**Kick-off memo: three-finger electric robot gripper**

A regional purchasing body for technical colleges is tendering for grippers for its teaching robots. Students handle different work every week: bars, bottles, boxes, machined castings. Staff have no time to change jaws, so one gripper must take it all. We plan for 200 a year.

What it must do:

- Open to at least 160 mm between the fingertips, and also enclose and hold a 25 mm bar.
- Carry 2 kg in an enclosing grasp while the robot accelerates at 5 m/s². Squeeze with 70 N between the fingertips.
- Go from fully open to fully closed in 2 s.
- Weigh no more than 1.3 kg, and reach no more than 240 mm from the robot's mounting face in any finger position.
- Keep hold of the work when an emergency stop cuts the supply, and through a lesson of an hour. Staff must be able to free the work by hand without power.

What it must fit:

- Robot flange to ISO 9409-1-40-4-M6: 25 H7 recess, four M6 threads on a 40 mm circle, one 6 mm pin.
- The robot's tool supply: 24 V DC, 2 A at most. One four-pin M8 connector carries power and RS-485 (Modbus).

It works indoors. Parts may come wet with oil or coolant, but nobody will hose it down.

The tender scores repair. A college technician should be able to exchange a damaged finger within an hour, with hand tools. This is a premium product: function and repair count for more than price, though price is still compared.

Our shop has turning, milling, sheet-metal work, welding, printing in plastics and electronics assembly. Suppliers cover casting, moulding, forging, extrusion, gear cutting, heat treatment, grinding, springs, plating and circuit boards.

The designer's answer:

## What 70 N at a fingertip asks of the joints

If one digit (the thumb) faces two fingers, each finger presses with 35 N and the thumb takes 70 N. With phalanges of 62, 40 and 26 mm, a force on the flat of the tip pad has a lever of 110 mm about the base axis.

- Finger base: 35 N × 0.110 m = 3.85 N m, driven.
- Thumb base: 70 N × 0.110 m = 7.7 N m, held. I size for 8.7 N m, since both fingers at the current limit press with 2 × 4.325 = 8.65 N m.

The payload asks for less. At 5 m/s², 2 kg needs 2 × (9.8 + 5) = 30 N. Two sides squeezed with 70 N give 42 N at an assumed friction of 0.3 for oily rubber.

## Two fingers, a thumb and three motors

| Choice | Option | At the brief's limits | Verdict |
|---|---|---|---|
| Layout | Three digits at 120° | On a bar, two of them push at 60° to its normal | No |
| | Two fingers facing a thumb | All push square to the bar; the thumb passes between | Chosen |
| Motors | One per joint, nine | Six more at 55 g add 330 g: about 1.49 kg | No |
| | One per digit, linked joints | 1.16 kg, no wires across joints | Chosen |
| Holding | Reversible gears | The grasp opens when a stop cuts the supply, so each digit needs a brake as well | No |
| | Self-locking worm | Holds without current while friction is above 0.08 | Chosen |
| Motor place | In line with the worms | Worm axes lie up to 25 mm from the centre: a 66 mm bore | No |
| | Grouped, with spur pairs | Fits a 47 mm bore | Chosen |

The finger axes are 46 mm apart. That leaves 27 mm between 19 mm wide digits, so the thumb fits through. The bases stand 73 mm apart and the digits lean outward when open, which gives 179 mm at the narrowest part of the tip pads.

## A worm that locks the thumb

Each 16 mm gear motor gives 400 rpm, 0.12 N m rated and 0.25 N m at the current limit. A 20:29 spur pair carries the drive 14.7 mm outward to a single-start worm. The seat's foot ends 0.2 mm short of the larger gear. The worm turns ten teeth of a 30-tooth wheel, so the ratio is 43.5.

- Torque: 0.25 × 43.5 × 0.97 × 0.41 = 4.3 N m, against 3.85 on the flat of the pad. On narrower work the contact moves round the nose and the lever grows to 118 mm, which leaves 37 N a finger. A 21:28 pair on the same centres would leave 34 N there, 1 N too little.
- Speed: 400 / 43.5 = 9.2 rpm, or 55°/s.
- Locking: module 1 on a 12 mm pitch diameter gives a lead angle of 4.8°. It locks when friction is above about 0.08.
- Tooth load on the thumb: 8.7 N m / 15 mm = 580 N. I estimate 165 to 200 MPa at the tooth roots, still to be tested, and that they yield near 110 N × 0.110 m = 12 N m.

Gripping pulls the worm upward. A thrust bearing under the frame's floor takes that pull, and a lock nut removes the end play. The worm's M5 end sees 580 / 14.2 mm² = 41 MPa. A sealed ball bearing and a bush in the seat guide it sideways.

## One crank that either pinches or wraps

The worm sector carries a crank. The crank pushes a coupler inside the proximal phalanx, and the coupler pushes a short lever on the middle phalanx. A spring holds the knuckle on its open stop, so the digit swings in straight. When the work stops the proximal phalanx, the crank runs on and curls the knuckle by up to 90°. Two crossed links from the proximal phalanx curl the tip with it. Giving the tip its own freedom would take a second coupler and spring inside an 18 mm wide phalanx.

Pinching must not buckle the knuckle. A force 14 mm up the tip opens it with a lever of 53.5 + 0.97 × 14 = 67 mm, where the second term comes through the links. The coupler closes it with 3.65 / 7.33 × 110 = 55 mm. The knuckle therefore stays on its stop.

- Coupler, at 70 N on the flat of the pad: 7.7 N m / 7.33 mm = 1050 N, and 13% more at the full 8.7 N m. It bows round the hub and the screws. Its 3.7 × 3 mm stem sees 95 MPa plus about 335 MPa of bending, and I estimate up to 690 MPa at the notches beside the spring's seat, or 780 MPa at the full 8.7 N m, so it needs hardened steel. Fatigue at these laser-cut notches is still to be worked out.
- Fork bushes at the base: 1050 / (2 × 5 × 2.5) = 42 MPa.
- Tip links, with contact where the nose begins: 70 N × 17 mm / 4.1 mm = 290 N, shared by two.
- Spring: 9.6 N × 3.9 mm = 37 N mm. The outer phalanges' weight asks for about 13.

## A housing that comes apart at the wrist

The housing is a T in plan: 75 mm wide under the fingers, 46 under the thumb and 91 long. One frame carries all drives, the board and the M8 socket. The lower shell is only a cover and a neck, so no lead is attached to it.

The flange is bolted to the robot first. The neck then plugs into its 52 mm collar, and four radial screws hold it. Gaps in the neck's spigot fit over the robot's screw heads and set the hand's angle.

Each worm has its own key port in the lower shell, closed by an M5 plug. The port slants 20° outward, so the key clears the flange. A finger's key leans 1 mm aside on its way through the board, which takes a 6 mm hole; in a 4 mm hole it would catch by 0.5 mm. The shell's sides stay solid up to 38 mm above the mounting face, to give the fingers' plugs their thread.

Coolant that enters at a digit's root reaches a small sump in the floor and leaves through a 1.2 mm hole.

## Making 200 a year

No casting die pays at this volume, so the metal is cut from stock.

| Pieces | Material | Process | What it asks of the shape |
|---|---|---|---|
| Frame, lower shell, cover, palm, cheeks | 6061-T6 | Milled, black anodised | The hollows under frame and cover have 3.2 mm corners, for a 6 mm cutter |
| Flange | 6061-T6 | Turned, drilled | Round collar and spigot |
| Seats, phalanx halves, tips | 7075-T6 | Milled, anodised | The first two phalanges split lengthwise, so their rooms are cut from the seam |
| Worms | 16MnCr5 | Turned, case-hardened, ground | Stepped journals |
| Sectors with crank | Phosphor bronze | Milled, hobbed | Throated teeth |
| Spur gears, pinions | 42CrMo4 | Turned, hobbed | Hub with set screw |
| Couplers | Wear steel, 450 HB | Laser-cut, reamed | Flat, 3 mm |
| Tip links | 42CrMo4 | Laser-cut, reamed | Flat, 2 mm |
| Axles, anchor pins | 42CrMo4 | Turned; pins hardened and ground | Plain steps |
| Bushes | Phosphor bronze | Turned | Plain sleeves |
| Pads | NBR, for oil | Press-moulded | Two locating pegs |
| Return springs | Spring steel | Coiled | Fits round the coupler |
| Controller | FR4 | Etched, soldered, varnished | A U round the motors |

Motors, bearings, dowel pins, screws and connectors are bought. Pins that are fixed in 7075 slide in and take retaining compound, because a press fit could crack the alloy.

## Leads and the emergency stop

Each motor has one six-core lead to the board. The supply lead is tied to a lug beside the thumb's worm, clear of the turning lock nut. After a stop, a capacitor keeps the processor and encoders alive until the counts are stored, so no homing is needed unless a digit has been opened by hand.

## Building it and exchanging a finger

Each digit is built complete on its seat. The motors go into the frame from below. The digits drop in from above on dowels and are screwed from below. Thrust bearings and lock nuts follow, then cheeks, cover, board, leads and lower shell.

To exchange a finger, the technician undoes six shell screws, four plugs, four board screws, three cover screws, three side screws, the lock nut and two seat screws.

## Check against the brief

| Target | Verdict |
|---|---|
| 160 mm opening | Met: 179 mm at the narrowest part of the tip pads |
| 25 mm bar | To be tested; I estimate that even 20 mm is clamped near 95° of the crank's 100° |
| 2 kg at 5 m/s² | To be tested in an enclosing grasp; friction in a fingertip grip alone gives about 44 N against 30 |
| 70 N squeeze | Not shown yet: 0.25 × 43.5 × 0.97 × 0.41 = 4.3 N m a finger, which on narrower work gives 2 × 4.3 / 0.118 = 73 N, or 70 N if the worm's efficiency proves to be only 0.39. Where the pads lie flat, on work about 117 mm wide, it is 79 N. Worm efficiency to be tested; below 0.39 the motors need more torque |
| 2 s to close | Close: 100° / 55°/s = 1.8 s, running free, leaves 0.2 s to start and stop. To be timed; if it runs over, a faster motor is needed |
| 1.3 kg | Met: 1.16 kg, estimated |
| 240 mm reach | Met: 87 + 127 = 214 mm with a digit upright |
| Hold without power | Not proven: it locks at rest with friction above 0.08, and an efficiency of 0.41 implies about 0.11. Friction, creep under vibration and the grip left after an hour, as the pads relax, to be tested; if the worm creeps, each digit needs a brake, and if the pads relax too far, a spring in its drive |
| Release by hand | Met: a 2.5 mm key through a digit's own plugged port opens that digit 12° a turn. With a port for the thumb alone, work that the fingers clamp on the palm would stay held |
| ISO flange, M8, RS-485 | Flange and M8 met: 24.98 mm spigot, four 6.6 mm holes on a 40 mm circle, 6 mm pin hole, four-pin socket. Modbus open: the model has only the board and its connectors, so circuit and software must follow |
| 24 V, 2 A | Met in running, by the motors' current limits: 3 × 0.6 + 0.1 = 1.9 A. The surge at switch-on is to be worked out and tested; the capacitor needs an inrush limiter, which isn't in the model yet |
| Oil and coolant | Drained, not sealed; to be tested |
| Finger exchange in an hour | To be tested |
| Price | Not costed |

Weak spots, which stay open:

- There is no slip clutch. I estimate that a push above about 110 N on the flat of a tip pad, or 103 N round its nose, yields the sector's teeth, and less does so on a digit that already grips. The robot's force limit must stay below that; if the buyer can't set it so, a clutch must be added.
- The root slots are open, and chips can reach the worm mesh. Each slot needs a wiper or cover.
- Without power, a hand caught between a finger and the palm stays caught until someone has taken out that finger's plug and turned the key. A quicker release must be designed, and the buyer asked how fast it has to be.
- The finger pads are 31 mm apart, so shorter work can't bridge both.
- The pads have no touch sensors. The gripper detects a grasp from current and position.

design.py (build123d, millimetres) builds the pieces and their assembly, and ends with product, the parts list, where each made piece names the folder of its shop programs. Its other words: bodies: what moves as one, the first standing still; joins: how the copies of a body hold; joints: a tree, each at 0 in the pose drawn; flexible: thin and springy; stops: copies that meet at the end of a range; loops: pins that close a linkage; couples: gears, screws, belts and cables; springs: their two ends; cables: drawn only; order: each copy with the way it comes from, and how far; show: about six seconds of the product at work; stands: false if it is held, hung or bolted down; mounted: what a wall, door or bench holds; part_of: the larger machine; in_place: wound, tied or threaded where it sits; yearly: how many are made in a year; spec: the ratings, loads, sizes and flows of such a product; drives: what moves each axis; tools: tool points with their payload. Part 1 of 3:

FILE: design.py
"""Three-finger electric adaptive gripper.

Each digit has a gear motor, a spur pair, a self-locking worm and a crank. The crank pushes the middle phalanx through a
coupler; a spring keeps the digit straight until it meets the work, and then it wraps. Two links curl the tip with the knuckle.
"""

import math
from functools import cache

from build123d import *


def polar(radius, angle, centre=(0, 0)):
    return centre[0] + radius * math.cos(math.radians(angle)), centre[1] + radius * math.sin(math.radians(angle))


def both_sides(*spots):
    return [(side * x, y) for x, y in spots for side in (1, -1)]


# Metric threads: pitch, clearance hole, socket head, key
PITCH = {1.6: 0.35, 2: 0.4, 2.5: 0.45, 3: 0.5, 5: 0.8}
CLEARANCE = {1.6: 1.8, 2: 2.2, 2.5: 2.7, 3: 3.4, 6: 6.6}
HEAD = {1.6: 3, 2: 3.8, 2.5: 4.5, 3: 5.5}
KEY = {1.6: 1.5, 2: 1.5, 2.5: 2, 3: 2.5}
COUNTERBORE = {1.6: 3.2, 2: 4.1, 6: 10.4}
COUNTERSINK = 2.24  # head of ISO 10642, in diameters
RUN_OUT = 2  # pitches of tap drill under a blind thread
LEAD_IN, SLEEVE_EDGE = 0.3, 0.2
SEAM = 0.3  # edge break on each side of a seam
RUNNING, SLIP, LOOSE = 0.03, 0.05, 0.1  # play of a pin in its eye, of a dowel or spigot, and between milled and anodised faces
PRESS, RING_PRESS = 0.02, 0.01  # bought pins and rings sit in undersize reamed holes
BONDED = 0.02  # in 7075, which would crack under a press fit, pins slide in and take retaining compound
BUSH_PRESS, TIP_BUSH_PRESS = 0.04, 0.025  # the tip's thin back bears less; its bush is shut in between the lugs
BUSH_CLOSING = 0.03  # a bush is reamed wider by what it closes when it is pressed in
DOWEL, DOWEL_LENGTH, SHELL_DOWEL_D, SHELL_DOWEL_LENGTH, DOWEL_SPARE = 3, 8, 2.5, 6, 0.6
DOWEL_HOLE, SHELL_DOWEL_HOLE = DOWEL_LENGTH / 2 + DOWEL_SPARE, SHELL_DOWEL_LENGTH / 2 + DOWEL_SPARE

# Wrist flange: the tool's side of ISO 9409-1-40-4-M6, with a spigot for the robot's 25 H7 recess and holes for its pin and four M6 x 10.
# It is bolted to the robot first; then the neck plugs into its collar. Heights are from its mounting face
FLANGE_D, FLANGE_T, FLANGE_EDGE, COLLAR_D, COLLAR_TOP = 63, 3, 0.4, 52, 10
FLANGE_FLOOR, SPIGOT_D, SPIGOT_BORE, SPIGOT_END = 3.5, 47, 38, 3.8
CENTRING_D, CENTRING_HEIGHT, MOUNT_CIRCLE, MOUNT_PIN = 25 - 0.02, 3, 40, 6
MOUNT_HOLES = [polar(MOUNT_CIRCLE / 2, 45 + 90 * k) for k in range(4)]
MOUNT_PIN_AT = (0, -MOUNT_CIRCLE / 2)
COLLAR_SCREW_ANGLES, COLLAR_SCREW_Z, COLLAR_SCREW_SUNK = (12, 102, 192, 282), 6.5, 0.15

# Housing: a T in plan, wide under the finger pair and narrow under the thumb
HALF_WIDTH, NOSE_HALF, FRONT, STEP, BACK = 37.5, 23, -36, 14, 55
CORNER, STEP_CORNER, STEP_FILLET, WALL = 4, 2, 6, 3
NECK_D, NECK_BORE, NECK_FLOOR = 54, 47, 13
BLEND_FROM, BLEND_TO, BLEND_FOOT, BLEND_SHOULDER = 17, 48, 10, 6
NECK_ANGLES = (-62, -26, 8, 28, 33, 43, 58, 78)  # where the edges of the T arrive on the neck
MAIN_SEAM, SILL, UPPER_SEAM, TOP = 62.5, 67.5, 97, 118
# Terraces in the lower shell: floor, half width, front, its corner, nose half width, back, its corner
TERRACES = [(46, 34.5, -33, 5.5, 20, 52, 5.5), (41, 33, -32, 7, 19, 47, 7), (38, 31, -29.5, 9, 18.5, 41, 9), (31, 24, -27, 13, 17.5, 24, 7)]  # the last leaves stock for the fingers' key ports
LOWEST_TERRACE, LOWEST_TERRACE_D = 26, 50
SHELL_SCREW_Z, FRONT_SCREW_X, SIDE_SCREW_Y, BACK_SCREW_X = 57.7, 17.5, -17, 11.5
LUG_WIDTH, LUG_DEPTH, LUG_BOTTOM, LUG_LEAD = 6, 4.5, 54.5, 0.5
SOCKET_Z, SOCKET_HOLE, SOCKET_NOTCH, SOCKET_LUG_BOTTOM = 55.5, 10.2, 14.6, 47.5  # M8 panel socket on the frame's back lug
M8_PANEL, SOCKET_RECESS = 2, 18  # the lug is thinned from behind for the socket, which takes a panel of 3 at most
TIE_LUG, TIE_HOLE, TIE_HOLE_Z = (10.5, 24), 3.4, 58  # a tie on this lug holds the supply lead off the thumb's lock nut
TIE_WIDTH, TIE_T, TIE_HEAD, SUPPLY_LEAD_D, SUPPLY_BEND = 2.5, 1, (3.6, 4.7, 5), 2.6, 8.5
DRAIN_D, DRAIN_Z, SUMP_D, SUMP_DEPTH, SUMP_BACK = 1.2, 65.3, 3, 3, 5.5  # a hole in each sill drains the floor under the sector

# Digits. In a digit's own plane x points to the palm, y along the phalanx and z across.
FINGER_X, FINGER_Y, THUMB_Y, PIVOT_Z = 23, -27, 46, 87
PROXIMAL, MIDDLE, TIP = 62, 40, 26
PROXIMAL_LEAN, MIDDLE_LEAN, TIP_LEAN = 42, 27, 18  # outward from upright, fully open
BASE_RANGE, PROXIMAL_RANGE, KNUCKLE_RANGE = 100, 85, 90
PROXIMAL_HALF, MIDDLE_HALF, ROOM_HALF, TONGUE_HALF, LANE_HALF, SIDE_PLAY = 9.5, 9, 7, 4.2, 1.7, 0.2
EDGE = 0.8  # chamfer round the sides of the phalanges
ROOT_R, LUG_R, PROXIMAL_FACE, SHELL_WALL = 8.5, 10, 8.5, 1.3
BACK_WALL_FROM, BACK_WALL_INSIDE, PALM_WALL_FROM, PALM_WALL_TO, STOP_ANGLE = 13.5, (-7.3, -8.4), 24.5, 54.5, 123
SHELL_DOWEL, SHELL_SCREW, SHELL_SCREW_RECESS = (5.7, 27.2), (-6.2, 28), 6.5
RIB_FROM, RIB_TO, RIB_SCREW, OIL_HOLE, OIL_HOLE_D = 49, 52.7, (-7.2, 50.8), (-3, 50.8), 1.6
LINK_SLOT_FROM, LINK_SLOT_DEPTH = 48.5, 2.5
LUG_HOLE, LUG_ARC_R, LUG_ARC, LUG_ARC_WIDTH, LUG_ARC_DEPTH = polar(6.8, 22, (0, PROXIMAL)), 6.2, (-80, -5), 1.1, 0.5
TONGUE_R, TIP_LUG_R, MIDDLE_FACE, MIDDLE_BLOCK_TO, HEEL_R = 8.5, 3.7, 7.5, 28.6, 11.8
MIDDLE_SCREWS = [(-2.2, MIDDLE - 6.5), (5, 17)]
FINGER_SCREW_SUNK, FINGER_THREAD, FINGER_SCREW_RELIEF = 1.7, 5.5, 2.2
TIP_BACK, TIP_FACE, TIP_HEEL, TIP_NOSE_R, TIP_SLOT_FLOOR, TIP_SLOT_TO = 3.5, 8.3, 5.4, 9, 1.3, 10.8
PAD_WIDTH, PAD_T, STUD, STUD_HIGH, STUD_PITCH = 15, 0.8, 1.25, 0.35, 2.1
PEG_D, PEG_LENGTH, PEG_Z, PEG_HOLE = 2, 1.2, 3.5, 2  # two pegs locate each pad
PROXIMAL_PAD, MIDDLE_PAD, TIP_PAD, TIP_PAD_WRAP = (24.5, 44), (13.3, 27.3), (8, TIP - TIP_NOSE_R), 48
PROXIMAL_PEG, MIDDLE_PEG, TIP_PEG = 36, 20.5, 14

# Linkage
BASE_SHAFT, BASE_SHAFT_LENGTH, BASE_BUSH, BUSH_LENGTH = 5, 22, 7, 2.5  # the shaft floats between the walls of its window
AXLE_D, AXLE_HALF, AXLE_BOSS, KNUCKLE_BUSH = 4, 7.2, 6.2, 5.5
TIP_PIN, TIP_PIN_LEAD, TIP_BUSH = 3, 0.5, 4.5
LINK_PIN, SHORT_PIN, ANCHOR_PIN_LENGTH, LONG_PIN = 2.5, 8, 5, 16
PIN_SEAT = LINK_PIN + BONDED
ANCHOR_SEAT, ANCHOR_SEAT_DEPTH = 4, 1.5  # the anchor pin's collar is sunk in the lug from inside
ANCHOR_COLLAR, ANCHOR_JOURNAL = ANCHOR_SEAT - BONDED, ROOM_HALF - TONGUE_HALF - SIDE_PLAY
LAND_R, LAND_OFFSET = 3.8, 2.2  # a land on each axle boss shuts in the lever pin over its whole swing
CRANK_R, CRANK_ANGLE, LEVER_R, LEVER_ANGLE = 8.5, 207, 5.5, 225  # angles in the proximal phalanx
CRANK_PIN, LEVER_PIN = polar(CRANK_R, CRANK_ANGLE), polar(LEVER_R, LEVER_ANGLE, (0, PROXIMAL))
SECTOR_PIN = polar(CRANK_R, CRANK_ANGLE + PROXIMAL_LEAN)
KNUCKLE_BEND = PROXIMAL_LEAN - MIDDLE_LEAN
MIDDLE_LEVER_PIN = polar(LEVER_R, LEVER_ANGLE + KNUCKLE_BEND)
ANCHOR_R, ANCHOR_ANGLE, TIP_LEVER_R, TIP_LEVER_ANGLE = 6.5, 101, 8.3, 58
ANCHOR_PIN, TIP_LEVER_PIN = polar(ANCHOR_R, ANCHOR_ANGLE, (0, PROXIMAL)), polar(TIP_LEVER_R, TIP_LEVER_ANGLE)
LINK_FROM = polar(ANCHOR_R, ANCHOR_ANGLE + KNUCKLE_BEND)
LINK_TO = polar(TIP_LEVER_R, TIP_LEVER_ANGLE + TIP_LEAN - MIDDLE_LEAN, (0, MIDDLE))
LINK_LENGTH, LINK_T, LINK_WIDTH, LINK_EYE, LINK_Z = math.dist(LINK_FROM, LINK_TO), 2, 2.3, 2.3, 5.8
COUPLER_T, COUPLER_EYE, CRANK_EYE, CRANK_SLOT, CRANK_HEEL, CRANK_TOE = 3, 2.6, 2.8, 3.2, -8, -3.5
SPRING_X, SPRING_FROM, SPRING_D, SPRING_WIRE, SPRING_COILS, SPRING_FREE = -2.2, 31, 8, 0.8, 7, 24
SPRING_FITTED = RIB_FROM - SPRING_FROM
COUPLER_FRONT = [(-5.1, -3.8), (-5.1, 1.2, 4), (-2, 5.8, 6), (2.4, 19, 12), (2.4, 27.5, 8)]
COUPLER_STEM = [(0.1, SPRING_FROM, 1), (-0.7, 36, 10), (-0.7, 50, 3), (-2.5, 53.5, 3), (-2.5, 58), (-6.3, 58), (-6.3, 54.2, 6),
                (-4.4, 49.6, 6), (-4.4, 44, 10), (-4.9, 40, 10), (-4.9, SPRING_FROM)]
COUPLER_BACK = [(-3.7, 29.2, 1.2), (-3.7, 22.5, 8), (-5.9, 16, 8), (-5.85, 9.5, 10), (-7, 5.3, 10), (-10, -3.3)]

# Worm drive, with heights from the base axis. It is sized for the thumb, which holds 8.7 N m against both fingers
MODULE, PRESSURE_ANGLE, BACKLASH = 1, 20, 0.025
WHEEL_TEETH, SECTOR_TEETH, SECTOR_WIDTH, SECTOR_HUB, SECTOR_EDGE = 30, 10, 8.4, 4.4, 0.5
WHEEL_R = MODULE * WHEEL_TEETH / 2
SECTOR_R, SECTOR_TIP, SECTOR_ROOT = WHEEL_R + 1.9 * MODULE, WHEEL_R + MODULE, WHEEL_R - 1.25 * MODULE  # at the rim's edges; in its throat
WORM_D, WORM_FROM, WORM_TO, WORM_NECK, WORM_EDGE, WORM_FILLET, NECK_FILLET = 12, -5, 4, 8, 1, 0.4, 0.5
WORM_LEAD, LEAD_ANGLE = math.pi * MODULE, math.degrees(math.atan(MODULE / WORM_D))
WORM_ROOT_WIDTH = WORM_LEAD / 2 + BACKLASH - 2.5 * MODULE * math.tan(math.radians(PRESSURE_ANGLE))
WORM_OFFSET = WHEEL_R + WORM_D / 2
THROAT_R, HOB_R = WORM_D / 2, WORM_D / 2 + 1.25 * MODULE
GEAR_MODULE, GEAR_TEETH, PINION_TEETH, GEAR_WIDTH, GEAR_HEIGHT = 0.6, 29, 20, 4, 9
GEAR_BORE, PINION_BORE, GEAR_HUB_WALL, GEAR_BOSS_WALL, GEAR_BOSS_HEIGHT, GEAR_SCREW_Z, SHAFT_FLAT = 5, 4, 2.5, 0.8, 0.5, 6.7, 0.5
# Bore, outside, width: ball bearing MR115-2RS in the floor, thrust bearing F5-12M under it, wrapped bush in the seat
LOWER_BEARING, THRUST_BEARING, WORM_BUSH = (5, 11, 4), (5, 12, 4), (4, 5.5, 4)
BEARING_SHOULDER, BEARING_SLIDE, WORM_BUSH_FROM, WORM_BUSH_ROOM = 8, 0.01, 4.5, 4.5
# The lock nut under the thrust bearing takes up the worm's end play; a 2.5 key in the worm's tail opens the digit without power
WORM_NUT, NUT_KEY, NUT_HEIGHT, NUT_THREAD, WORM_TAIL, RELEASE_KEY, RELEASE_DEPTH = 5, 8, 6.2, 4.7, 7, 2.5, 3.5
RELEASE_LEAN, RELEASE_PORT, RELEASE_PLUG_FROM = 20, 5, (14.7, 14.7, 19.5)  # a plugged port in the shell leads a ball-end key to each worm
RELEASE_WAYS = ((1, 0), (-1, 0), (0, 1))  # out through the shell's sides and back

# Seat, which carries one digit and shuts in its worm
SEAT_HALF = HALF_WIDTH - WALL - FINGER_X
SEAT_BOTTOM, SEAT_FRONT, SEAT_BACK, SEAT_TOP, SEAT_ROOF = SILL - PIVOT_Z, FRONT - FINGER_Y, 29, UPPER_SEAM - PIVOT_Z - LOOSE, -14.5
FOOT_BACK, FOOT_TOP, TOE_TOP, TOE_BACK, TOWER_FRONT, GROOVE_FLOOR, WELL = 11.5, -11, -16, -3, 16.7, -13.6, (-5.2, 10.7)
EAR_INSIDE, EAR_OUTSIDE, WORM_ROOM = 4.3, ROOM_HALF - SIDE_PLAY, 14.4
SIDE_WALL_FROM, SIDE_WALL_INSIDE, RAMP_CLEAR, REBATE_FROM, REBATE_TOP, REBATE_DEPTH = 10, PROXIMAL_HALF + 0.3, 10, 14, -10, 1.5
SEAT_SCREWS, SEAT_DOWELS, SEAT_DOWEL_IN = both_sides((8.4, 4)), both_sides((8.2, 8.6)), 3  # across, inboard
CHEEK_SCREW, BRACE_SCREW, CHEEK_LUG_SCREW = (-26.7, 72.4), (-10, 84.7), (5.7, 84.7)  # y, z on the housing's side
SIDE_THREAD, BRACE_THREAD = 4.6, 7

# Gear motor, 16 mm
MOTOR_D, GEARHEAD_LENGTH, CAN_LENGTH, ENCODER_LENGTH, MOTOR_FACE = 16, 18, 26, 4, 64.5
MOTOR_BOSS, MOTOR_SHAFT_LENGTH, MOTOR_SCREW_CIRCLE, MOTOR_THREAD, LEAD_OUTLET = 7, 12, 13, 3.5, 9.6
MOTOR_SCREW_ANGLES, MOTOR_RECESS = (60, 180, 300), 16.5
WORMS = both_sides((FINGER_X, FINGER_Y + WORM_OFFSET)) + [(0, THUMB_Y - WORM_OFFSET)]
MOTOR_WAYS, LEAD_WAYS = (180, 0, -90), (-90, -90, 210)
MOTORS = [polar(GEAR_MODULE * (GEAR_TEETH + PINION_TEETH) / 2, way, worm) for worm, way in zip(WORMS, MOTOR_WAYS)]
MOTOR_SCREWS = [polar(MOTOR_SCREW_CIRCLE / 2, way + angle, motor) for motor, way in zip(MOTORS, LEAD_WAYS) for angle in MOTOR_SCREW_ANGLES]
WORM_GEAR_Z, THRUST_Z = SEAT_BOTTOM, MAIN_SEAM - PIVOT_Z
WORM_NUT_Z = THRUST_Z - THRUST_BEARING[2]
WORM_BOTTOM, WORM_TOP = WORM_NUT_Z - WORM_TAIL, WORM_BUSH_FROM + WORM_BUSH[2]


def on_floor(spots):
    """Where a seat's holes fall in the frame, for all three digits."""
    return [(x + way * across, y + way * inboard) for x, y, way in ((FINGER_X, FINGER_Y, 1), (-FINGER_X, FINGER_Y, 1), (0, THUMB_Y, -1)) for across, inboard in spots]


# Frame, top cover, cheeks and palm
PILLAR_BACK, ROOM_BACK, POCKET_ROOF, POCKET_R = -14.5, 12, 82, 3.2
CHEEK_EDGE = ((-15.3, SILL), (-11.2, UPPER_SEAM))
CHEEK_KNEE, CHEEK_BROW, CHEEK_BEVEL = 101.3, -18, 1.2
CHEEK_LUG, CHEEK_LUG_Z, LUG_ROOM_TOP = (6, 4.5), (80.5, 101), 101.3  # width, depth
COVER_HALF, COVER_EAVE, COVER_DECK, COVER_TOP, COVER_ROOF = HALF_WIDTH - WALL - LOOSE, 102, 107, 112, 104
RAMP_FOOT, RAMP_TOP, THUMB_GAP, SLOPE_FILLET = (-2, 98.6), 10, 24, 5.2
COVER_SCREWS, COVER_DOWELS = [(0, -29), *both_sides((17.2, 38))], both_sides((17.2, 22))
PALM_BASE, PALM_CROWN, PALM_TOP, PALM_SCREWS = (-10, THUMB_GAP), (-7, 22), 117, [(0, -3), (0, 16)]
COVER_THREAD = 5.6
SUMPS = on_floor([(0, SEAT_FRONT + SUMP_BACK)])

# Controller: a U round the motors, on four posts of the frame. It faces down, so its own x runs to the left
BOARD_HALF, BOARD_FRONT, BOARD_BACK, BOARD_CORNER, BOARD_BAY, BOARD_T, BOARD_Z = 33.5, -32, 10, 5, (17.3, -15), 1.6, 50.5
BOARD_SCREWS, BOARD_THREAD, POST_D, KEY_HOLE = both_sides((27.5, -28), (29, 5.5)), 4.4, 5, 6
MOTOR_SOCKETS, SUPPLY_SOCKET = [(-19, -20, 0), (19, -20, 0), (21.5, 4, 90)], (-21.5, 3.5, 90)  # x, y, turn
MOTOR_SOCKET_SIZE, SUPPLY_SOCKET_SIZE, PLUG_PROUD = (8, 2.9, 4.25), (9.9, 4.5, 6), 2  # JST SH 6-way, JST PH 4-way

UPRIGHT = (Align.CENTER, Align.CENTER, Align.MIN)
HANGING = (Align.CENTER, Align.CENTER, Align.MAX)


def rounded(*corners):
    """An outline through corners (x, y) or (x, y, radius)."""
    with BuildSketch() as outline:
        Polygon(*[corner[:2] for corner in corners], align=None)
        for x, y, *radius in corners:
            if radius:
                fillet(outline.vertices().sort_by_distance((x, y, 0))[0], radius[0])
    return outline.sketch


def symmetric(*corners):
    """An outline from the corners of its right half."""
    return rounded(*corners, *[(-x, *rest) for x, *rest in reversed(corners)])


def wrapped(*circles):
    """An outline drawn taut, anticlockwise, round circles (x, y, radius); a negative radius is a hollow, 0 a sharp corner."""
    spans = []
    for (x0, y0, r0), (x1, y1, r1) in zip(circles, circles[1:] + circles[:1]):
        normal = math.degrees(math.atan2(y1 - y0, x1 - x0) - math.acos((r0 - r1) / math.hypot(x1 - x0, y1 - y0)))
        spans.append((polar(r0, normal, (x0, y0)), polar(r1, normal, (x1, y1)), polar(1, normal + 90)))
    with BuildSketch() as outline:
        with BuildLine():
            for (start, end, heading), (onward, _, _) in zip(spans, spans[1:] + spans[:1]):
                Line(start, end)
                if math.dist(end, onward) > 1e-6:
                    TangentArc(end, onward, tangent=heading)
        make_face()
    return outline.sketch


def mouths(spots, z, way=1):
    """Mouths of upright holes, on a face that looks up (1) or down (-1)."""
    return [Plane(origin=(x, y, z), z_dir=(0, 0, way)) for x, y in spots]


def side_mouths(spots, x):
    """Mouths of holes at (y, z) in both sides of the housing."""
    return [Plane(origin=(side * x, y, z), z_dir=(side, 0, 0)) for y, z in spots for side in (1, -1)]


def shell_screw_mouths(inset=0):
    """The six screws round the lower shell."""
    ends = ((FRONT_SCREW_X, FRONT + inset, -1), (BACK_SCREW_X, BACK - inset, 1))
    return [Plane(origin=(side * x, y, SHELL_SCREW_Z), z_dir=(0, way, 0)) for x, y, way in ends for side in (1, -1)] + side_mouths([(SIDE_SCREW_Y, SHELL_SCREW_Z)], HALF_WIDTH - inset)


def collar_screw_mouths(inset=0):
    return [Plane(origin=(*polar(COLLAR_D / 2 - inset, angle), COLLAR_SCREW_Z), z_dir=(*polar(1, angle), 0)) for angle in COLLAR_SCREW_ANGLES]


def socket_mouth(inset=0):
    return Plane(origin=(0, BACK - inset, SOCKET_Z), x_dir=(1, 0, 0), z_dir=(0, 1, 0))


def tie_mouth():
    return Plane(origin=(TIE_LUG[0] + LUG_DEPTH / 2, TIE_LUG[1], TIE_HOLE_Z), z_dir=(1, 0, 0))


def release_mouths(distances):
    """On the key's way to each worm, that far out from the worm's tail."""
    out, down = polar(1, RELEASE_LEAN - 90)
    return [Plane(origin=(*worm, PIVOT_Z + WORM_BOTTOM), x_dir=(y, -x, 0), z_dir=(x * out, y * out, down)).offset(distance)
            for worm, (x, y), distance in zip(WORMS, RELEASE_WAYS, distances)]


def drain_mouths():
    return [Plane(origin=(x, y, DRAIN_Z), z_dir=(0, y, 0)) for x, y in on_floor([(0, SEAT_FRONT)])]


def bore(places, diameter, depth, lead=0):
    """Holes in the piece that is being built, with a 45 degree lead-in."""
    with Locations(*places):
        Cylinder(diameter / 2, depth, align=HANGING, mode=Mode.SUBTRACT)
        if lead:
            Cone(diameter / 2, diameter / 2 + lead, lead, align=HANGING, mode=Mode.SUBTRACT)


def tap(places, size, depth):
    """Blind threads, with the tap drill's hole under them."""
    bore(places, size, depth)
    bore(places, size - PITCH[size], depth + RUN_OUT * PITCH[size])


def counterbore(places, size, seat, depth):
    bore(places, COUNTERBORE[size], seat)
    bore(places, CLEARANCE[size], depth)


def countersink(places, size, depth):
    bore(places, CLEARANCE[size], depth, (COUNTERSINK * size - CLEARANCE[size]) / 2)


def end_edges(part, end, axis=Axis.Z):
    """The rim of the lowest (0) or highest (-1) face."""
    return part.faces().sort_by(axis)[end].outer_wire().edges()


def plan():
    return symmetric((HALF_WIDTH, FRONT, CORNER), (HALF_WIDTH, STEP, STEP_CORNER), (NOSE_HALF, STEP, STEP_FILLET), (NOSE_HALF, BACK, CORNER))


def make_flange():
    with BuildPart() as flange:
        Cylinder(FLANGE_D / 2, FLANGE_T, align=UPRIGHT)
        chamfer(flange.edges().filter_by(GeomType.CIRCLE), FLANGE_EDGE)
        Cylinder(COLLAR_D / 2, COLLAR_TOP, align=UPRIGHT)
        Cylinder(CENTRING_D / 2, CENTRING_HEIGHT, align=HANGING)
        chamfer(end_edges(flange, 0), FLANGE_EDGE)
        bore(mouths([(0, 0)], COLLAR_TOP), SPIGOT_D, COLLAR_TOP - FLANGE_FLOOR, LEAD_IN)
        counterbore(mouths(MOUNT_HOLES, COLLAR_TOP), 6, COLLAR_TOP - FLANGE_FLOOR, COLLAR_TOP)
        bore(mouths([MOUNT_PIN_AT], 0, -1), MOUNT_PIN, FLANGE_FLOOR, LEAD_IN)
        bore(collar_screw_mouths(), CLEARANCE[2.5], (COLLAR_D - SPIGOT_D) / 2 + 0.2, (COUNTERSINK * 2.5 - CLEARANCE[2.5]) / 2 + COLLAR_SCREW_SUNK)
    return flange.part


def blend_share(z):
    """How far the lower shell has grown from the neck (0) to the T (1): a straight slope with an eased foot and shoulder."""
    run = BLEND_TO - BLEND_FROM - (BLEND_FOOT + BLEND_SHOULDER) / 2
    if z < BLEND_FROM + BLEND_FOOT:
        return max(z - BLEND_FROM, 0) ** 2 / (2 * BLEND_FOOT * run)
    if z > BLEND_TO - BLEND_SHOULDER:
        return 1 - max(BLEND_TO - z, 0) ** 2 / (2 * BLEND_SHOULDER * run)
    return (z - BLEND_FROM - BLEND_FOOT / 2) / run


def blend_section(z):
    """The lower shell's outline at height z: each edge of the T, drawn in toward its arc of the neck."""
    share, lift = blend_share(z), Vector(0, 0, z)
    angles = [-180 - NECK_ANGLES[0], *NECK_ANGLES, *[180 - angle for angle in reversed(NECK_ANGLES)]]
    rim = sorted(plan().edges(), key=lambda edge: (math.degrees(math.atan2((edge @ 0.5).Y, (edge @ 0.5).X)) + 100) % 360)
    edges = []
    for edge, start, end in zip(rim, angles, angles[1:]):
        edge = edge if (edge @ 0).cross(edge @ 1).Z > 0 else edge.reversed()
        points = [(edge @ t) * share + Vector(polar(NECK_D / 2, start + (end - start) * t)) * (1 - share) + lift for t in (0, 0.25, 0.5, 0.75, 1)]
        ways = [(edge % t) * share + Vector(polar(1, angle + 90)) * (1 - share) for t, angle in ((0, start), (1, end))]
        if 0 < share < 1:
            edges.append(Edge.make_spline(points, [way.normalized() for way in ways]))
        elif share and edge.geom_type == GeomType.LINE:
            edges.append(Edge.make_line(points[0], points[-1]))
        else:
            edges.append(Edge.make_three_point_arc(*points[::2]))
    return Face(Wire(edges))


@cache
def shell_skin():
    sections = [blend_section(BLEND_FROM + (BLEND_TO - BLEND_FROM) * k / 12) for k in range(13)]
    with BuildPart() as skin:
        loft(sections)
        extrude(sections[0], amount=BLEND_FROM - COLLAR_TOP, dir=(0, 0, -1))
        extrude(sections[-1], amount=MAIN_SEAM - BLEND_TO, dir=(0, 0, 1))
    return skin.part


def make_lower_shell():
    with BuildPart() as shell:
        add(shell_skin())
        chamfer(end_edges(shell, -1), SEAM)
        with BuildSketch(Plane.XY.offset(SPIGOT_END)):  # spigot; its gaps pass the heads of the robot's screws, which clock the hand
            Circle((SPIGOT_D - SLIP) / 2)
            Circle(SPIGOT_BORE / 2, mode=Mode.SUBTRACT)
            with Locations(*MOUNT_HOLES):
                Circle(COUNTERBORE[6] / 2, mode=Mode.SUBTRACT)
        extrude(amount=COLLAR_TOP - SPIGOT_END)
        for floor, half, front, corner, nose, back, back_corner in TERRACES:
            with BuildSketch(Plane.XY.offset(floor)):
                add(symmetric((half, front, corner), (half, STEP - WALL, 5.5), (nose, STEP - WALL, min(half - nose - 5.6, 8)), (nose, back, back_corner)))
            extrude(amount=MAIN_SEAM - floor, mode=Mode.SUBTRACT)
        bore(mouths([(0, 0)], MAIN_SEAM), LOWEST_TERRACE_D, MAIN_SEAM - LOWEST_TERRACE)
        bore(mouths([(0, 0)], MAIN_SEAM), NECK_BORE, MAIN_SEAM - NECK_FLOOR)
        bore(collar_screw_mouths(), 2.5, (COLLAR_D - SPIGOT_BORE) / 2 + 0.5)
        counterbore(shell_screw_mouths(), 2, 2, WALL + 1)
        with BuildSketch(socket_mouth()):  # notch that passes the socket
            SlotCenterPoint((0, SOCKET_Z - MAIN_SEAM), (0, 0), SOCKET_NOTCH)
        extrude(amount=-WALL - 1, mode=Mode.SUBTRACT)
        bore(release_mouths([start + 3 * RELEASE_PORT for start in RELEASE_PLUG_FROM]), RELEASE_PORT, 5 * RELEASE_PORT)
    return shell.part


def make_frame():
    inside = HALF_WIDTH - WALL
    (foot_y, _), (head_y, _) = CHEEK_EDGE
    with BuildPart() as frame:
        with BuildSketch(Plane.XY.offset(MAIN_SEAM)):
            add(plan())
        extrude(amount=UPPER_SEAM - MAIN_SEAM)
        chamfer(end_edges(frame, 0) + end_edges(frame, -1), SEAM)
        with BuildSketch(Plane.XY.offset(SILL)):  # three windows for the seats, and the room of the gears
            add(symmetric((SEAT_HALF, PILLAR_BACK, 2), (SEAT_HALF, FRONT - 1), (inside, FRONT - 1), (inside, ROOM_BACK, POCKET_R), (SEAT_HALF, ROOM_BACK, 2), (SEAT_HALF, BACK + 1)))
        extrude(amount=UPPER_SEAM - SILL, mode=Mode.SUBTRACT)
        with BuildSketch(Plane.YZ.offset(inside), Plane.YZ.offset(-HALF_WIDTH)):  # steps for the cheeks
            add(rounded((FRONT - 1, SILL), (foot_y, SILL, 1.6), (head_y, UPPER_SEAM, 1.8), (head_y + 3, UPPER_SEAM), (head_y + 3, TOP), (FRONT - 1, TOP)))
        extrude(amount=WALL, mode=Mode.SUBTRACT)
        with BuildSketch(Plane.XY.offset(MAIN_SEAM)):  # pillar and nose are hollowed from below
            add(symmetric((SEAT_HALF - 2, FRONT + 2.5, POCKET_R), (SEAT_HALF - 2, PILLAR_BACK - 2, POCKET_R)))
            with Locations(*both_sides(((SEAT_HALF + NOSE_HALF) / 2, 33))):
                RectangleRounded(NOSE_HALF - SEAT_HALF - 4, 26, POCKET_R)
        extrude(amount=POCKET_ROOF - MAIN_SEAM, mode=Mode.SUBTRACT)
        with BuildSketch(Plane.XY.offset(LUG_BOTTOM)):  # lugs that centre the lower shell
            for mouth in shell_screw_mouths(WALL + SLIP + LUG_DEPTH / 2):
                if mouth.origin.Y < STEP:
                    with Locations((mouth.origin.X, mouth.origin.Y)):
                        RectangleRounded(LUG_WIDTH, LUG_DEPTH, 1, rotation=90 * abs(mouth.z_dir.X))
            with Locations(TIE_LUG):  # lug for the supply lead's tie
                RectangleRounded(LUG_DEPTH, LUG_WIDTH, 1)
        extrude(amount=MAIN_SEAM - LUG_BOTTOM)
        chamfer(frame.edges().group_by(Axis.Z)[0], LUG_LEAD)
        with BuildSketch(Plane.XY.offset(SOCKET_LUG_BOTTOM)):  # the wide back lug carries the socket
            with Locations((0, BACK - WALL - SLIP - LUG_DEPTH / 2)):
                RectangleRounded(2 * BACK_SCREW_X + LUG_WIDTH, LUG_DEPTH, 1)
        extrude(amount=MAIN_SEAM - SOCKET_LUG_BOTTOM)
        chamfer(frame.edges().group_by(Axis.Z)[0], LUG_LEAD)
        with BuildSketch(Plane.XY.offset(SOCKET_LUG_BOTTOM)):  # recess for the socket's flange
            with Locations((0, BACK - WALL - SLIP - M8_PANEL - LUG_DEPTH)):
                RectangleRounded(SOCKET_RECESS, 2 * LUG_DEPTH, 2.1)
        extrude(amount=MAIN_SEAM - SOCKET_LUG_BOTTOM, mode=Mode.SUBTRACT)
        with Locations(*mouths(BOARD_SCREWS, BOARD_Z)):  # posts of the controller
            Cylinder(POST_D / 2, MAIN_SEAM - BOARD_Z, align=UPRIGHT)
        tap(mouths(BOARD_SCREWS, BOARD_Z, -1), 2, BOARD_THREAD)
        bore(shell_screw_mouths(WALL + SLIP), 2, LUG_DEPTH)
        bore([socket_mouth(WALL + SLIP)], SOCKET_HOLE, M8_PANEL)
        bore([tie_mouth()], TIE_HOLE, LUG_DEPTH)
        bore(mouths(WORMS, SILL), LOWER_BEARING[1] - RING_PRESS, LOWER_BEARING[2], LEAD_IN)
        bore(mouths(WORMS, SILL), BEARING_SHOULDER, SILL - MAIN_SEAM)
        with BuildSketch(Plane.XY.offset(MAIN_SEAM)):  # one recess for the three motors
            add(wrapped(*[(*motor, MOTOR_RECESS / 2) for motor in reversed(MOTORS)]))
        extrude(amount=MOTOR_FACE - MAIN_SEAM, mode=Mode.SUBTRACT)
        bore(mouths(MOTORS, MOTOR_FACE, -1), MOTOR_BOSS, SILL - MOTOR_FACE, LEAD_IN)
        countersink(mouths(MOTOR_SCREWS, SILL), 2, SILL - MOTOR_FACE)
        bore(mouths(on_floor(SEAT_SCREWS), SILL), CLEARANCE[3], SILL - MAIN_SEAM)
        bore(mouths(on_floor(SEAT_DOWELS), SILL), DOWEL - PRESS, SEAT_DOWEL_IN + DOWEL_SPARE, LEAD_IN)
        bore(mouths(SUMPS, SILL), SUMP_D, SUMP_DEPTH)
        bore(drain_mouths(), DRAIN_D, SUMP_BACK)
        bore(mouths(COVER_SCREWS, UPPER_SEAM), CLEARANCE[2.5], UPPER_SEAM - POCKET_ROOF)
        bore(mouths(COVER_DOWELS, UPPER_SEAM), DOWEL - PRESS, DOWEL_HOLE, LEAD_IN)
        counterbore(side_mouths([BRACE_SCREW, CHEEK_LUG_SCREW], HALF_WIDTH), 2, 2, WALL)
    return frame.part


def make_top_cover():
    ramp_y, ramp_z = RAMP_FOOT
    with BuildPart() as cover:
        with BuildSketch(Plane.XY.offset(UPPER_SEAM)):
            add(symmetric((SEAT_HALF, FRONT), (SEAT_HALF, ramp_y, POCKET_R), (COVER_HALF, ramp_y), (COVER_HALF, STEP), (NOSE_HALF, STEP, STEP_FILLET),
                          (NOSE_HALF, BACK, CORNER), (SEAT_HALF, BACK), (SEAT_HALF, THUMB_GAP, POCKET_R)))
        extrude(amount=COVER_TOP - UPPER_SEAM)
        chamfer(end_edges(cover, 0), SEAM)
        with BuildSketch(Plane.XY.offset(COVER_DECK)):  # deck for the palm
            add(symmetric((SEAT_HALF, FRONT - 1), (SEAT_HALF, BACK + 1)))
        extrude(amount=COVER_TOP - COVER_DECK, mode=Mode.SUBTRACT)
        with BuildSketch(Plane.YZ):  # brow between the fingers
            Polygon((FRONT, COVER_EAVE), (FRONT + COVER_DECK - COVER_EAVE, COVER_DECK), (FRONT, COVER_DECK), align=None)
        extrude(amount=SEAT_HALF, both=True, mode=Mode.SUBTRACT)
        with BuildSketch(Plane.YZ.offset(SEAT_HALF), Plane.YZ.offset(-COVER_HALF)):  # ramps under the closed fingers
            add(rounded((ramp_y - POCKET_R, ramp_z), (*RAMP_FOOT, SLOPE_FILLET), (RAMP_TOP, COVER_TOP), (ramp_y - POCKET_R, COVER_TOP)))
        extrude(amount=COVER_HALF - SEAT_HALF, mode=Mode.SUBTRACT)
        with BuildSketch(Plane.XZ.offset(-STEP)):  # sloping shoulders beside the thumb
            for side in (1, -1):
                add(rounded((side * COVER_HALF, COVER_EAVE), (side * NOSE_HALF, COVER_EAVE, SLOPE_FILLET), (side * (NOSE_HALF - COVER_TOP + COVER_EAVE), COVER_TOP), (side * COVER_HALF, COVER_TOP)))
        extrude(amount=STEP - BACK, mode=Mode.SUBTRACT)
        with BuildSketch(Plane.XY.offset(UPPER_SEAM)):  # hollow underside
            add(symmetric((SEAT_HALF - 2, -24, POCKET_R), (SEAT_HALF - 2, THUMB_GAP - 2, POCKET_R)))
        extrude(amount=COVER_ROOF - UPPER_SEAM, mode=Mode.SUBTRACT)
        with BuildSketch(Plane.XY.offset(UPPER_SEAM)):  # room for the cheeks' lugs
            with Locations((0, CHEEK_LUG_SCREW[0] + 1)):
                Rectangle(2 * HALF_WIDTH, CHEEK_LUG[0] + 3)
        extrude(amount=LUG_ROOM_TOP - UPPER_SEAM, mode=Mode.SUBTRACT)
        tap(mouths(COVER_SCREWS, UPPER_SEAM, -1), 2.5, COVER_THREAD)
        bore(mouths(COVER_DOWELS, UPPER_SEAM, -1), DOWEL + SLIP, DOWEL_HOLE, LEAD_IN)
        bore(mouths(PALM_SCREWS, COVER_DECK), CLEARANCE[2.5], COVER_DECK - COVER_ROOF)
    return cover.part


def make_palm():
    with BuildPart() as palm:
        with BuildSketch(Plane.YZ):
            add(rounded((PALM_BASE[0], COVER_DECK), (PALM_BASE[1], COVER_DECK), (PALM_CROWN[1], PALM_TOP, 1.5), (PALM_CROWN[0], PALM_TOP, 1.5)))
        extrude(amount=SEAT_HALF - SLIP, both=True)
        chamfer(end_edges(palm, 0, Axis.X) + end_edges(palm, -1, Axis.X), EDGE)
        tap(mouths(PALM_SCREWS, COVER_DECK, -1), 2.5, COVER_THREAD)
    return palm.part


def make_right_cheek():
    inside = HALF_WIDTH - WALL
    (foot_y, _), (head_y, _) = CHEEK_EDGE
    with BuildPart() as cheek:
        with BuildSketch(Plane.YZ.offset(inside)):
            add(rounded((FRONT, SILL + LOOSE), (foot_y - LOOSE, SILL + LOOSE, 1.8), (head_y - LOOSE, UPPER_SEAM, 1.6), (STEP, UPPER_SEAM),
                        (STEP, TOP, 2), (CHEEK_BROW, TOP, 10), (FRONT, CHEEK_KNEE, 3)))
        extrude(amount=WALL)
        rim = end_edges(cheek, -1, Axis.X)
        chamfer([edge for edge in rim if edge.center().Z > UPPER_SEAM + 1 or edge.center().Y < FRONT + 0.1], CHEEK_BEVEL)
        chamfer([edge for edge in end_edges(cheek, -1, Axis.X) if edge.center().Z < UPPER_SEAM + 1 and edge.center().Y > FRONT + 2], SEAM)
        with BuildSketch(Plane.YZ.offset(inside)):  # lug behind the frame's wall
            with Locations((CHEEK_LUG_SCREW[0], sum(CHEEK_LUG_Z) / 2)):
                RectangleRounded(CHEEK_LUG[0], CHEEK_LUG_Z[1] - CHEEK_LUG_Z[0], 1.5)
        extrude(amount=-CHEEK_LUG[1])
        bore([Plane(origin=(inside, *CHEEK_LUG_SCREW), z_dir=(1, 0, 0))], 2, CHEEK_LUG[1])
        counterbore([Plane(origin=(HALF_WIDTH, *CHEEK_SCREW), z_dir=(1, 0, 0))], 2, 2, WALL)
    return cheek.part


def make_left_cheek():
    with BuildPart() as cheek:
        add(make_right_cheek())
        mirror(about=Plane.YZ, mode=Mode.REPLACE)
    return cheek.part


def seat_mouths(spots, height=SEAT_BOTTOM, way=-1):
    """Mouths of upright holes in the seat, at (across, inboard)."""
    return [Plane(origin=(inboard, height, across), z_dir=(0, way, 0)) for across, inboard in spots]


SEAT_CHEEK_SCREW, SEAT_BRACE_SCREW = [(y - FINGER_Y, z - PIVOT_Z) for y, z in (CHEEK_SCREW, BRACE_SCREW)]
CLOSED_LEAN = math.radians(PROXIMAL_RANGE - PROXIMAL_LEAN)
SEAT_RAMP = [(x, (x * math.cos(CLOSED_LEAN) - RAMP_CLEAR) / math.sin(CLOSED_LEAN)) for x in (SIDE_WALL_FROM, SEAT_BACK)]  # clears the closed phalanx


def make_seat():
    half, worm = SEAT_HALF - LOOSE, [(0, WORM_OFFSET)]
    front, top = SEAT_FRONT - 1, SEAT_TOP + 1
    with BuildPart() as seat:
        with BuildSketch():
            add(wrapped((SEAT_FRONT, SEAT_BOTTOM, 0), (FOOT_BACK, SEAT_BOTTOM, 0), (FOOT_BACK, SEAT_ROOF, 0), (SEAT_BACK, SEAT_ROOF, 0),
                        (SEAT_BACK, SEAT_TOP, 0), (SIDE_WALL_FROM, SEAT_TOP, 0), (0, 0, -SEAT_FRONT)))
        extrude(amount=half, both=True)
        with BuildSketch(Plane.XY.offset(EAR_OUTSIDE), Plane.XY.offset(-half)):  # room for the fork
            add(rounded((front, TOE_TOP), (TOE_BACK, TOE_TOP, 2.1), (TOE_BACK, FOOT_TOP), (SIDE_WALL_FROM, FOOT_TOP, 1.6), (SIDE_WALL_FROM, top), (front, top)))
        extrude(amount=half - EAR_OUTSIDE, mode=Mode.SUBTRACT)
        with BuildSketch(Plane.XY.offset(EAR_OUTSIDE), Plane.XY.offset(-SIDE_WALL_INSIDE)):  # the fork closes behind side walls, which shut off the gear room
            Polygon(*SEAT_RAMP, (SIDE_WALL_FROM, SEAT_RAMP[1][1]), align=None)
        extrude(amount=SIDE_WALL_INSIDE - EAR_OUTSIDE, mode=Mode.SUBTRACT)
        with BuildSketch(Plane.XY.offset(half - REBATE_DEPTH), Plane.XY.offset(-half)):  # room for the pinion's hub
            add(rounded((REBATE_FROM, SEAT_ROOF), (SEAT_BACK, SEAT_ROOF), (SEAT_BACK, REBATE_TOP), (REBATE_FROM, REBATE_TOP, 1.6)))
        extrude(amount=REBATE_DEPTH, mode=Mode.SUBTRACT)
        for low, high, start, end, corner in ((FOOT_TOP, SEAT_TOP, SEAT_FRONT - 5, TOWER_FRONT, POCKET_R),  # slot for the sector
                                              (GROOVE_FLOOR, FOOT_TOP, 0, TOWER_FRONT, POCKET_R),
                                              (SEAT_BOTTOM, FOOT_TOP, *WELL, 1.6)):  # well for its teeth; the lip in front is the crank's home stop
            with BuildSketch(Plane.XZ.offset(-low)):
                with Locations(((start + end) / 2, 0)):
                    RectangleRounded(end - start, 2 * EAR_INSIDE, corner)
            extrude(amount=low - high, mode=Mode.SUBTRACT)
        with BuildSketch(Plane.YZ.offset(TOWER_FRONT)):  # the slot's end is squared from the front
            with Locations((SEAT_TOP, 0)):
                RectangleRounded(2 * (SEAT_TOP - FOOT_TOP), 2 * EAR_INSIDE, POCKET_R)
        extrude(amount=-POCKET_R - 1, mode=Mode.SUBTRACT)
        bore(seat_mouths(worm, SEAT_ROOF), WORM_ROOM, WORM_BUSH_FROM - SEAT_ROOF)
        bore(seat_mouths(worm, WORM_BUSH_FROM), WORM_BUSH[1], WORM_BUSH_ROOM, LEAD_IN)
        bore(seat_mouths(SEAT_SCREWS), 3, FOOT_TOP - SEAT_BOTTOM)
        bore(seat_mouths(SEAT_DOWELS), DOWEL + SLIP, DOWEL_LENGTH - SEAT_DOWEL_IN + DOWEL_SPARE, LEAD_IN)
        for way in (1, -1):
            bore(mouths([(0, 0)], way * EAR_OUTSIDE, way), BASE_BUSH, EAR_OUTSIDE, LEAD_IN)
            tap(mouths([SEAT_CHEEK_SCREW], way * half, way), 2, SIDE_THREAD)
            bore(mouths([SEAT_BRACE_SCREW], way * half, way), 2, BRACE_THREAD)
    return seat.part


def flank(module, count, radii, shift=0):
    """Half the angle of an involute tooth at each of these radii; shift is in millimetres."""
    pitch_r, pressure = module * count / 2, math.radians(PRESSURE_ANGLE)
    involute = lambda r: math.tan(angle := math.acos(min(pitch_r * math.cos(pressure) / r, 1))) - angle
    thickness = math.pi * module / 2 + 2 * shift * math.tan(pressure) - BACKLASH
    return [(r, math.degrees(thickness / (2 * pitch_r) + involute(pitch_r) - involute(r))) for r in radii]


def toothed(count):
    """A spur wheel; tooth 0 lies on x."""
    shape = flank(GEAR_MODULE, count, [GEAR_MODULE * (count / 2 + height) for height in (-1.25, 0, 1)])
    flanks = [[[polar(r, k * 360 / count + side * angle) for r, angle in shape] for side in (-1, 1)] for k in range(count)]
    with BuildSketch() as wheel:
        with BuildLine():
            for (rising, falling), (following, _) in zip(flanks, flanks[1:] + flanks[:1]):
                ThreePointArc(*rising)
                Line(rising[-1], falling[-1])
                ThreePointArc(*falling)
                Line(falling[0], following[0])
        make_face()
    return wheel.sketch


TOOTH_STEP = 360 / WHEEL_TEETH


def throat_rise(z):
    """How far the hob, which has the worm's size and is fed radially, falls short of its full depth that far from the sector's middle."""
    return HOB_R - math.sqrt(HOB_R ** 2 - z ** 2)


def sector_wedge():
    """The part of the worm wheel that is kept: its sides run from the hub out through two tooth gaps."""
    first, last = -TOOTH_STEP / 2, (SECTOR_TEETH - 0.5) * TOOTH_STEP
    lean = math.degrees(math.asin(SECTOR_HUB / SECTOR_ROOT))
    ends = [polar(SECTOR_ROOT, angle + side * lean, polar(SECTOR_ROOT, angle)) for angle, side in ((first, 1), (last, -1))]
    return wrapped((0, 0, SECTOR_HUB), (*ends[0], 0), (*polar(2 * SECTOR_ROOT, (first + last) / 2), 0), (*ends[1], 0))


def sector_blank():
    """Sector and forked crank in one, before the teeth are cut. The crank's flat sole lands on the seat when the digit is fully open."""
    half = SECTOR_WIDTH / 2
    with BuildPart() as blank:
        with BuildSketch(Plane.XZ):
            Polygon((0, -half), (SECTOR_R - SECTOR_EDGE, -half), (SECTOR_R, SECTOR_EDGE - half), (SECTOR_R, half - SECTOR_EDGE), (SECTOR_R - SECTOR_EDGE, half), (0, half), align=None)
            with Locations((SECTOR_TIP + THROAT_R, 0)):  # throat
                Circle(THROAT_R, mode=Mode.SUBTRACT)
        revolve(axis=Axis.Z)
        with BuildSketch() as outline:
            add(sector_wedge())
            add(wrapped((0, 0, SECTOR_HUB - 0.4), (CRANK_HEEL + 0.5, FOOT_TOP + 0.5, 0.5), (CRANK_TOE, FOOT_TOP + CRANK_EYE, CRANK_EYE), (*SECTOR_PIN, CRANK_EYE)))
            fillet([v for v in outline.vertices() if SECTOR_HUB - 0.01 < math.hypot(v.X, v.Y) < SECTOR_HUB + 1 and v.Y < 0 and abs(v.X) > SECTOR_HUB / 2], POCKET_R)
        extrude(amount=SECTOR_WIDTH, both=True, mode=Mode.INTERSECT)
        with BuildSketch():  # slot for the coupler
            Circle(SECTOR_R + 1)
            add(sector_wedge(), mode=Mode.SUBTRACT)
        extrude(amount=CRANK_SLOT / 2, both=True, mode=Mode.SUBTRACT)
        for way in (1, -1):
            bore(mouths([(0, 0)], way * half, way), BASE_SHAFT + RUNNING, half, LEAD_IN)
            bore(mouths([SECTOR_PIN], way * half, way), LINK_PIN - PRESS, half, LEAD_IN)
    return blank.part


def make_worm_sector():
    with BuildPart() as gap:  # follows the worm: deepest in the middle, and slanted by the lead angle
        for z in [(SECTOR_WIDTH / 2 + 0.3) * k / 3 for k in range(-3, 4)]:
            root, crest, twist = SECTOR_ROOT + throat_rise(z), SECTOR_TIP + throat_rise(z) + 0.3, math.degrees(z * MODULE / WORM_D / WHEEL_R)
            shape = flank(MODULE, WHEEL_TEETH, (root, (root + crest) / 2, crest), throat_rise(z))
            sides = [[polar(r, twist + side * (TOOTH_STEP / 2 - angle)) for r, angle in shape] for side in (-1, 1)]
            with BuildSketch(Plane.XY.offset(z)):
                with BuildLine():
                    for side in sides:
                        ThreePointArc(*side)
                    Line(sides[0][0], sides[1][0])
                    ThreePointArc(sides[0][-1], polar(crest + 0.2, twist), sides[1][-1])
                make_face()
        loft()
    with BuildPart() as sector:
        add(sector_blank())
        with Locations(*[Rot(0, 0, (tooth - 0.5) * TOOTH_STEP) for tooth in range(SECTOR_TEETH + 1)]):
            add(gap.part, mode=Mode.SUBTRACT)
    return sector.part


def gear_screw_mouth(shaft):
    return Plane(origin=(shaft / 2 + GEAR_HUB_WALL, 0, GEAR_SCREW_Z), z_dir=(1, 0, 0))


def hubbed_gear(teeth, shaft):
    with BuildPart() as gear:
        with BuildSketch(Plane.XY.offset(GEAR_BOSS_HEIGHT)):
            add(toothed(teeth))
        extrude(amount=GEAR_WIDTH)
        Cylinder(shaft / 2 + GEAR_BOSS_WALL, GEAR_BOSS_HEIGHT, align=UPRIGHT)  # bears on the inner ring only
        with Locations((0, 0, GEAR_BOSS_HEIGHT)):
            Cylinder(shaft / 2 + GEAR_HUB_WALL, GEAR_HEIGHT - GEAR_BOSS_HEIGHT, align=UPRIGHT)
        chamfer(end_edges(gear, -1), LEAD_IN)
        bore(mouths([(0, 0)], GEAR_HEIGHT), shaft, GEAR_HEIGHT, WORM_FILLET)
        bore([gear_screw_mouth(shaft)], 2.5, shaft / 2 + GEAR_HUB_WALL)
    return gear.part


def make_spur_gear():
    return hubbed_gear(GEAR_TEETH, GEAR_BORE)


def make_pinion():
    return hubbed_gear(PINION_TEETH, PINION_BORE)


WORM_SHOULDER, WORM_FLAT_Z, WORM_FLAT_LENGTH = WORM_GEAR_Z + GEAR_HEIGHT, WORM_GEAR_Z + GEAR_SCREW_Z, 3.5
LOWER_JOURNAL, UPPER_JOURNAL, WORM_THREAD_TO = LOWER_BEARING[0] - BEARING_SLIDE, WORM_BUSH[0] - RUNNING, WORM_NUT_Z + 0.6
WORM_CREST = WORM_D / 2 + MODULE
WORM_PROFILE = [(WORM_NUT / 2 - 0.5, WORM_BOTTOM), (WORM_NUT / 2, WORM_BOTTOM + 0.5), (WORM_NUT / 2, WORM_THREAD_TO), (LOWER_JOURNAL / 2, WORM_THREAD_TO),
                (LOWER_JOURNAL / 2, WORM_SHOULDER, WORM_FILLET), (WORM_NECK / 2, WORM_SHOULDER), (WORM_NECK / 2, WORM_FROM, NECK_FILLET), (WORM_CREST - WORM_EDGE, WORM_FROM),
                (WORM_CREST, WORM_FROM + WORM_EDGE), (WORM_CREST, WORM_TO - WORM_EDGE), (WORM_CREST - WORM_EDGE, WORM_TO), (UPPER_JOURNAL / 2, WORM_TO, WORM_FILLET),
                (UPPER_JOURNAL / 2, WORM_TOP - LEAD_IN), (UPPER_JOURNAL / 2 - LEAD_IN, WORM_TOP)]

def make_worm():
    root, crest = WORM_D / 2 - 1.25 * MODULE, WORM_D / 2 + 1.25 * MODULE
    flare = (crest - root) * math.tan(math.radians(PRESSURE_ANGLE))
    with BuildPart() as groove:  # one turn, right-handed
        with BuildLine() as path:
            Helix(WORM_LEAD, WORM_LEAD, WORM_D / 2)
        with BuildSketch(Plane.XZ):
            Polygon((root, -WORM_ROOT_WIDTH / 2), (crest, -WORM_ROOT_WIDTH / 2 - flare), (crest, WORM_ROOT_WIDTH / 2 + flare), (root, WORM_ROOT_WIDTH / 2), align=None)
        sweep(path=path.line, is_frenet=True)
    with BuildPart() as worm:
        with BuildSketch(Plane.XZ.rotated((0, 0, 90))):
            add(rounded((0, WORM_BOTTOM), *WORM_PROFILE, (0, WORM_TOP)))
        revolve(axis=Axis.Z)
        for turn in range(-2, 2):
            with Locations((0, 0, turn * WORM_LEAD)):
                add(groove.part, mode=Mode.SUBTRACT)
        with Locations((GEAR_BORE - SHAFT_FLAT, 0, WORM_FLAT_Z)):
            Box(GEAR_BORE, GEAR_BORE, WORM_FLAT_LENGTH, mode=Mode.SUBTRACT)
        key_socket(WORM_BOTTOM + RELEASE_DEPTH, RELEASE_KEY + SLIP, RELEASE_DEPTH)
        bore(mouths([(0, 0)], WORM_BOTTOM, -1), RELEASE_KEY + LOOSE, RELEASE_DEPTH + 1)
    return worm.part


def make_coupler():
    """Bowed round the sector's hub, the shells' two screws and the knuckle axle; its shoulders carry the return spring."""
    left, right = SPRING_X - SPRING_D / 2, SPRING_X + SPRING_D / 2
    with BuildPart() as coupler:
        with BuildSketch():
            add(rounded(*COUPLER_FRONT, (right, SPRING_FROM), *COUPLER_STEM, (left, SPRING_FROM), (left, SPRING_FROM - 1.7), *COUPLER_BACK))
            with Locations(CRANK_PIN, LEVER_PIN):
                Circle(COUPLER_EYE)
        extrude(amount=COUPLER_T)
        bore(mouths([CRANK_PIN, LEVER_PIN], COUPLER_T), LINK_PIN + RUNNING, COUPLER_T)
    return coupler.part


def make_tip_link():
    eyes = [(0, 0), (LINK_LENGTH, 0)]
    with BuildPart() as link:
        with BuildSketch() as outline:
            with Locations(*eyes):
                Circle(LINK_EYE)
            Rectangle(LINK_LENGTH, LINK_WIDTH, align=(Align.MIN, Align.CENTER))
            fillet([v for v in outline.vertices() if abs(v.Y) > 1], 2)
        extrude(amount=LINK_T)
        bore(mouths(eyes, LINK_T), LINK_PIN + RUNNING, LINK_T)
    return link.part


def make_anchor_pin():
    """Carries a tip link. Its collar stops it outward, and the middle phalanx's tongue inward."""
    with BuildPart() as pin:
        with Locations((0, 0, ANCHOR_JOURNAL)):  # collar
            Cylinder(ANCHOR_COLLAR / 2, ANCHOR_SEAT_DEPTH, align=UPRIGHT)
        chamfer(end_edges(pin, -1), LEAD_IN)
        Cylinder(LINK_PIN / 2, ANCHOR_PIN_LENGTH, align=UPRIGHT)
        chamfer(end_edges(pin, 0) + end_edges(pin, -1), LEAD_IN)
    return pin.part


def make_return_spring():
    with BuildPart() as spring:
        with BuildSketch():
            Circle(SPRING_D / 2)
            Circle(SPRING_D / 2 - SPRING_WIRE, mode=Mode.SUBTRACT)
        extrude(amount=SPRING_FITTED)
    return spring.part


def back_wall(y):
    """The inside of the proximal phalanx's back, at that distance from the base."""
    at_root, at_knuckle = BACK_WALL_INSIDE
    return at_root + (at_knuckle - at_root) * y / PROXIMAL
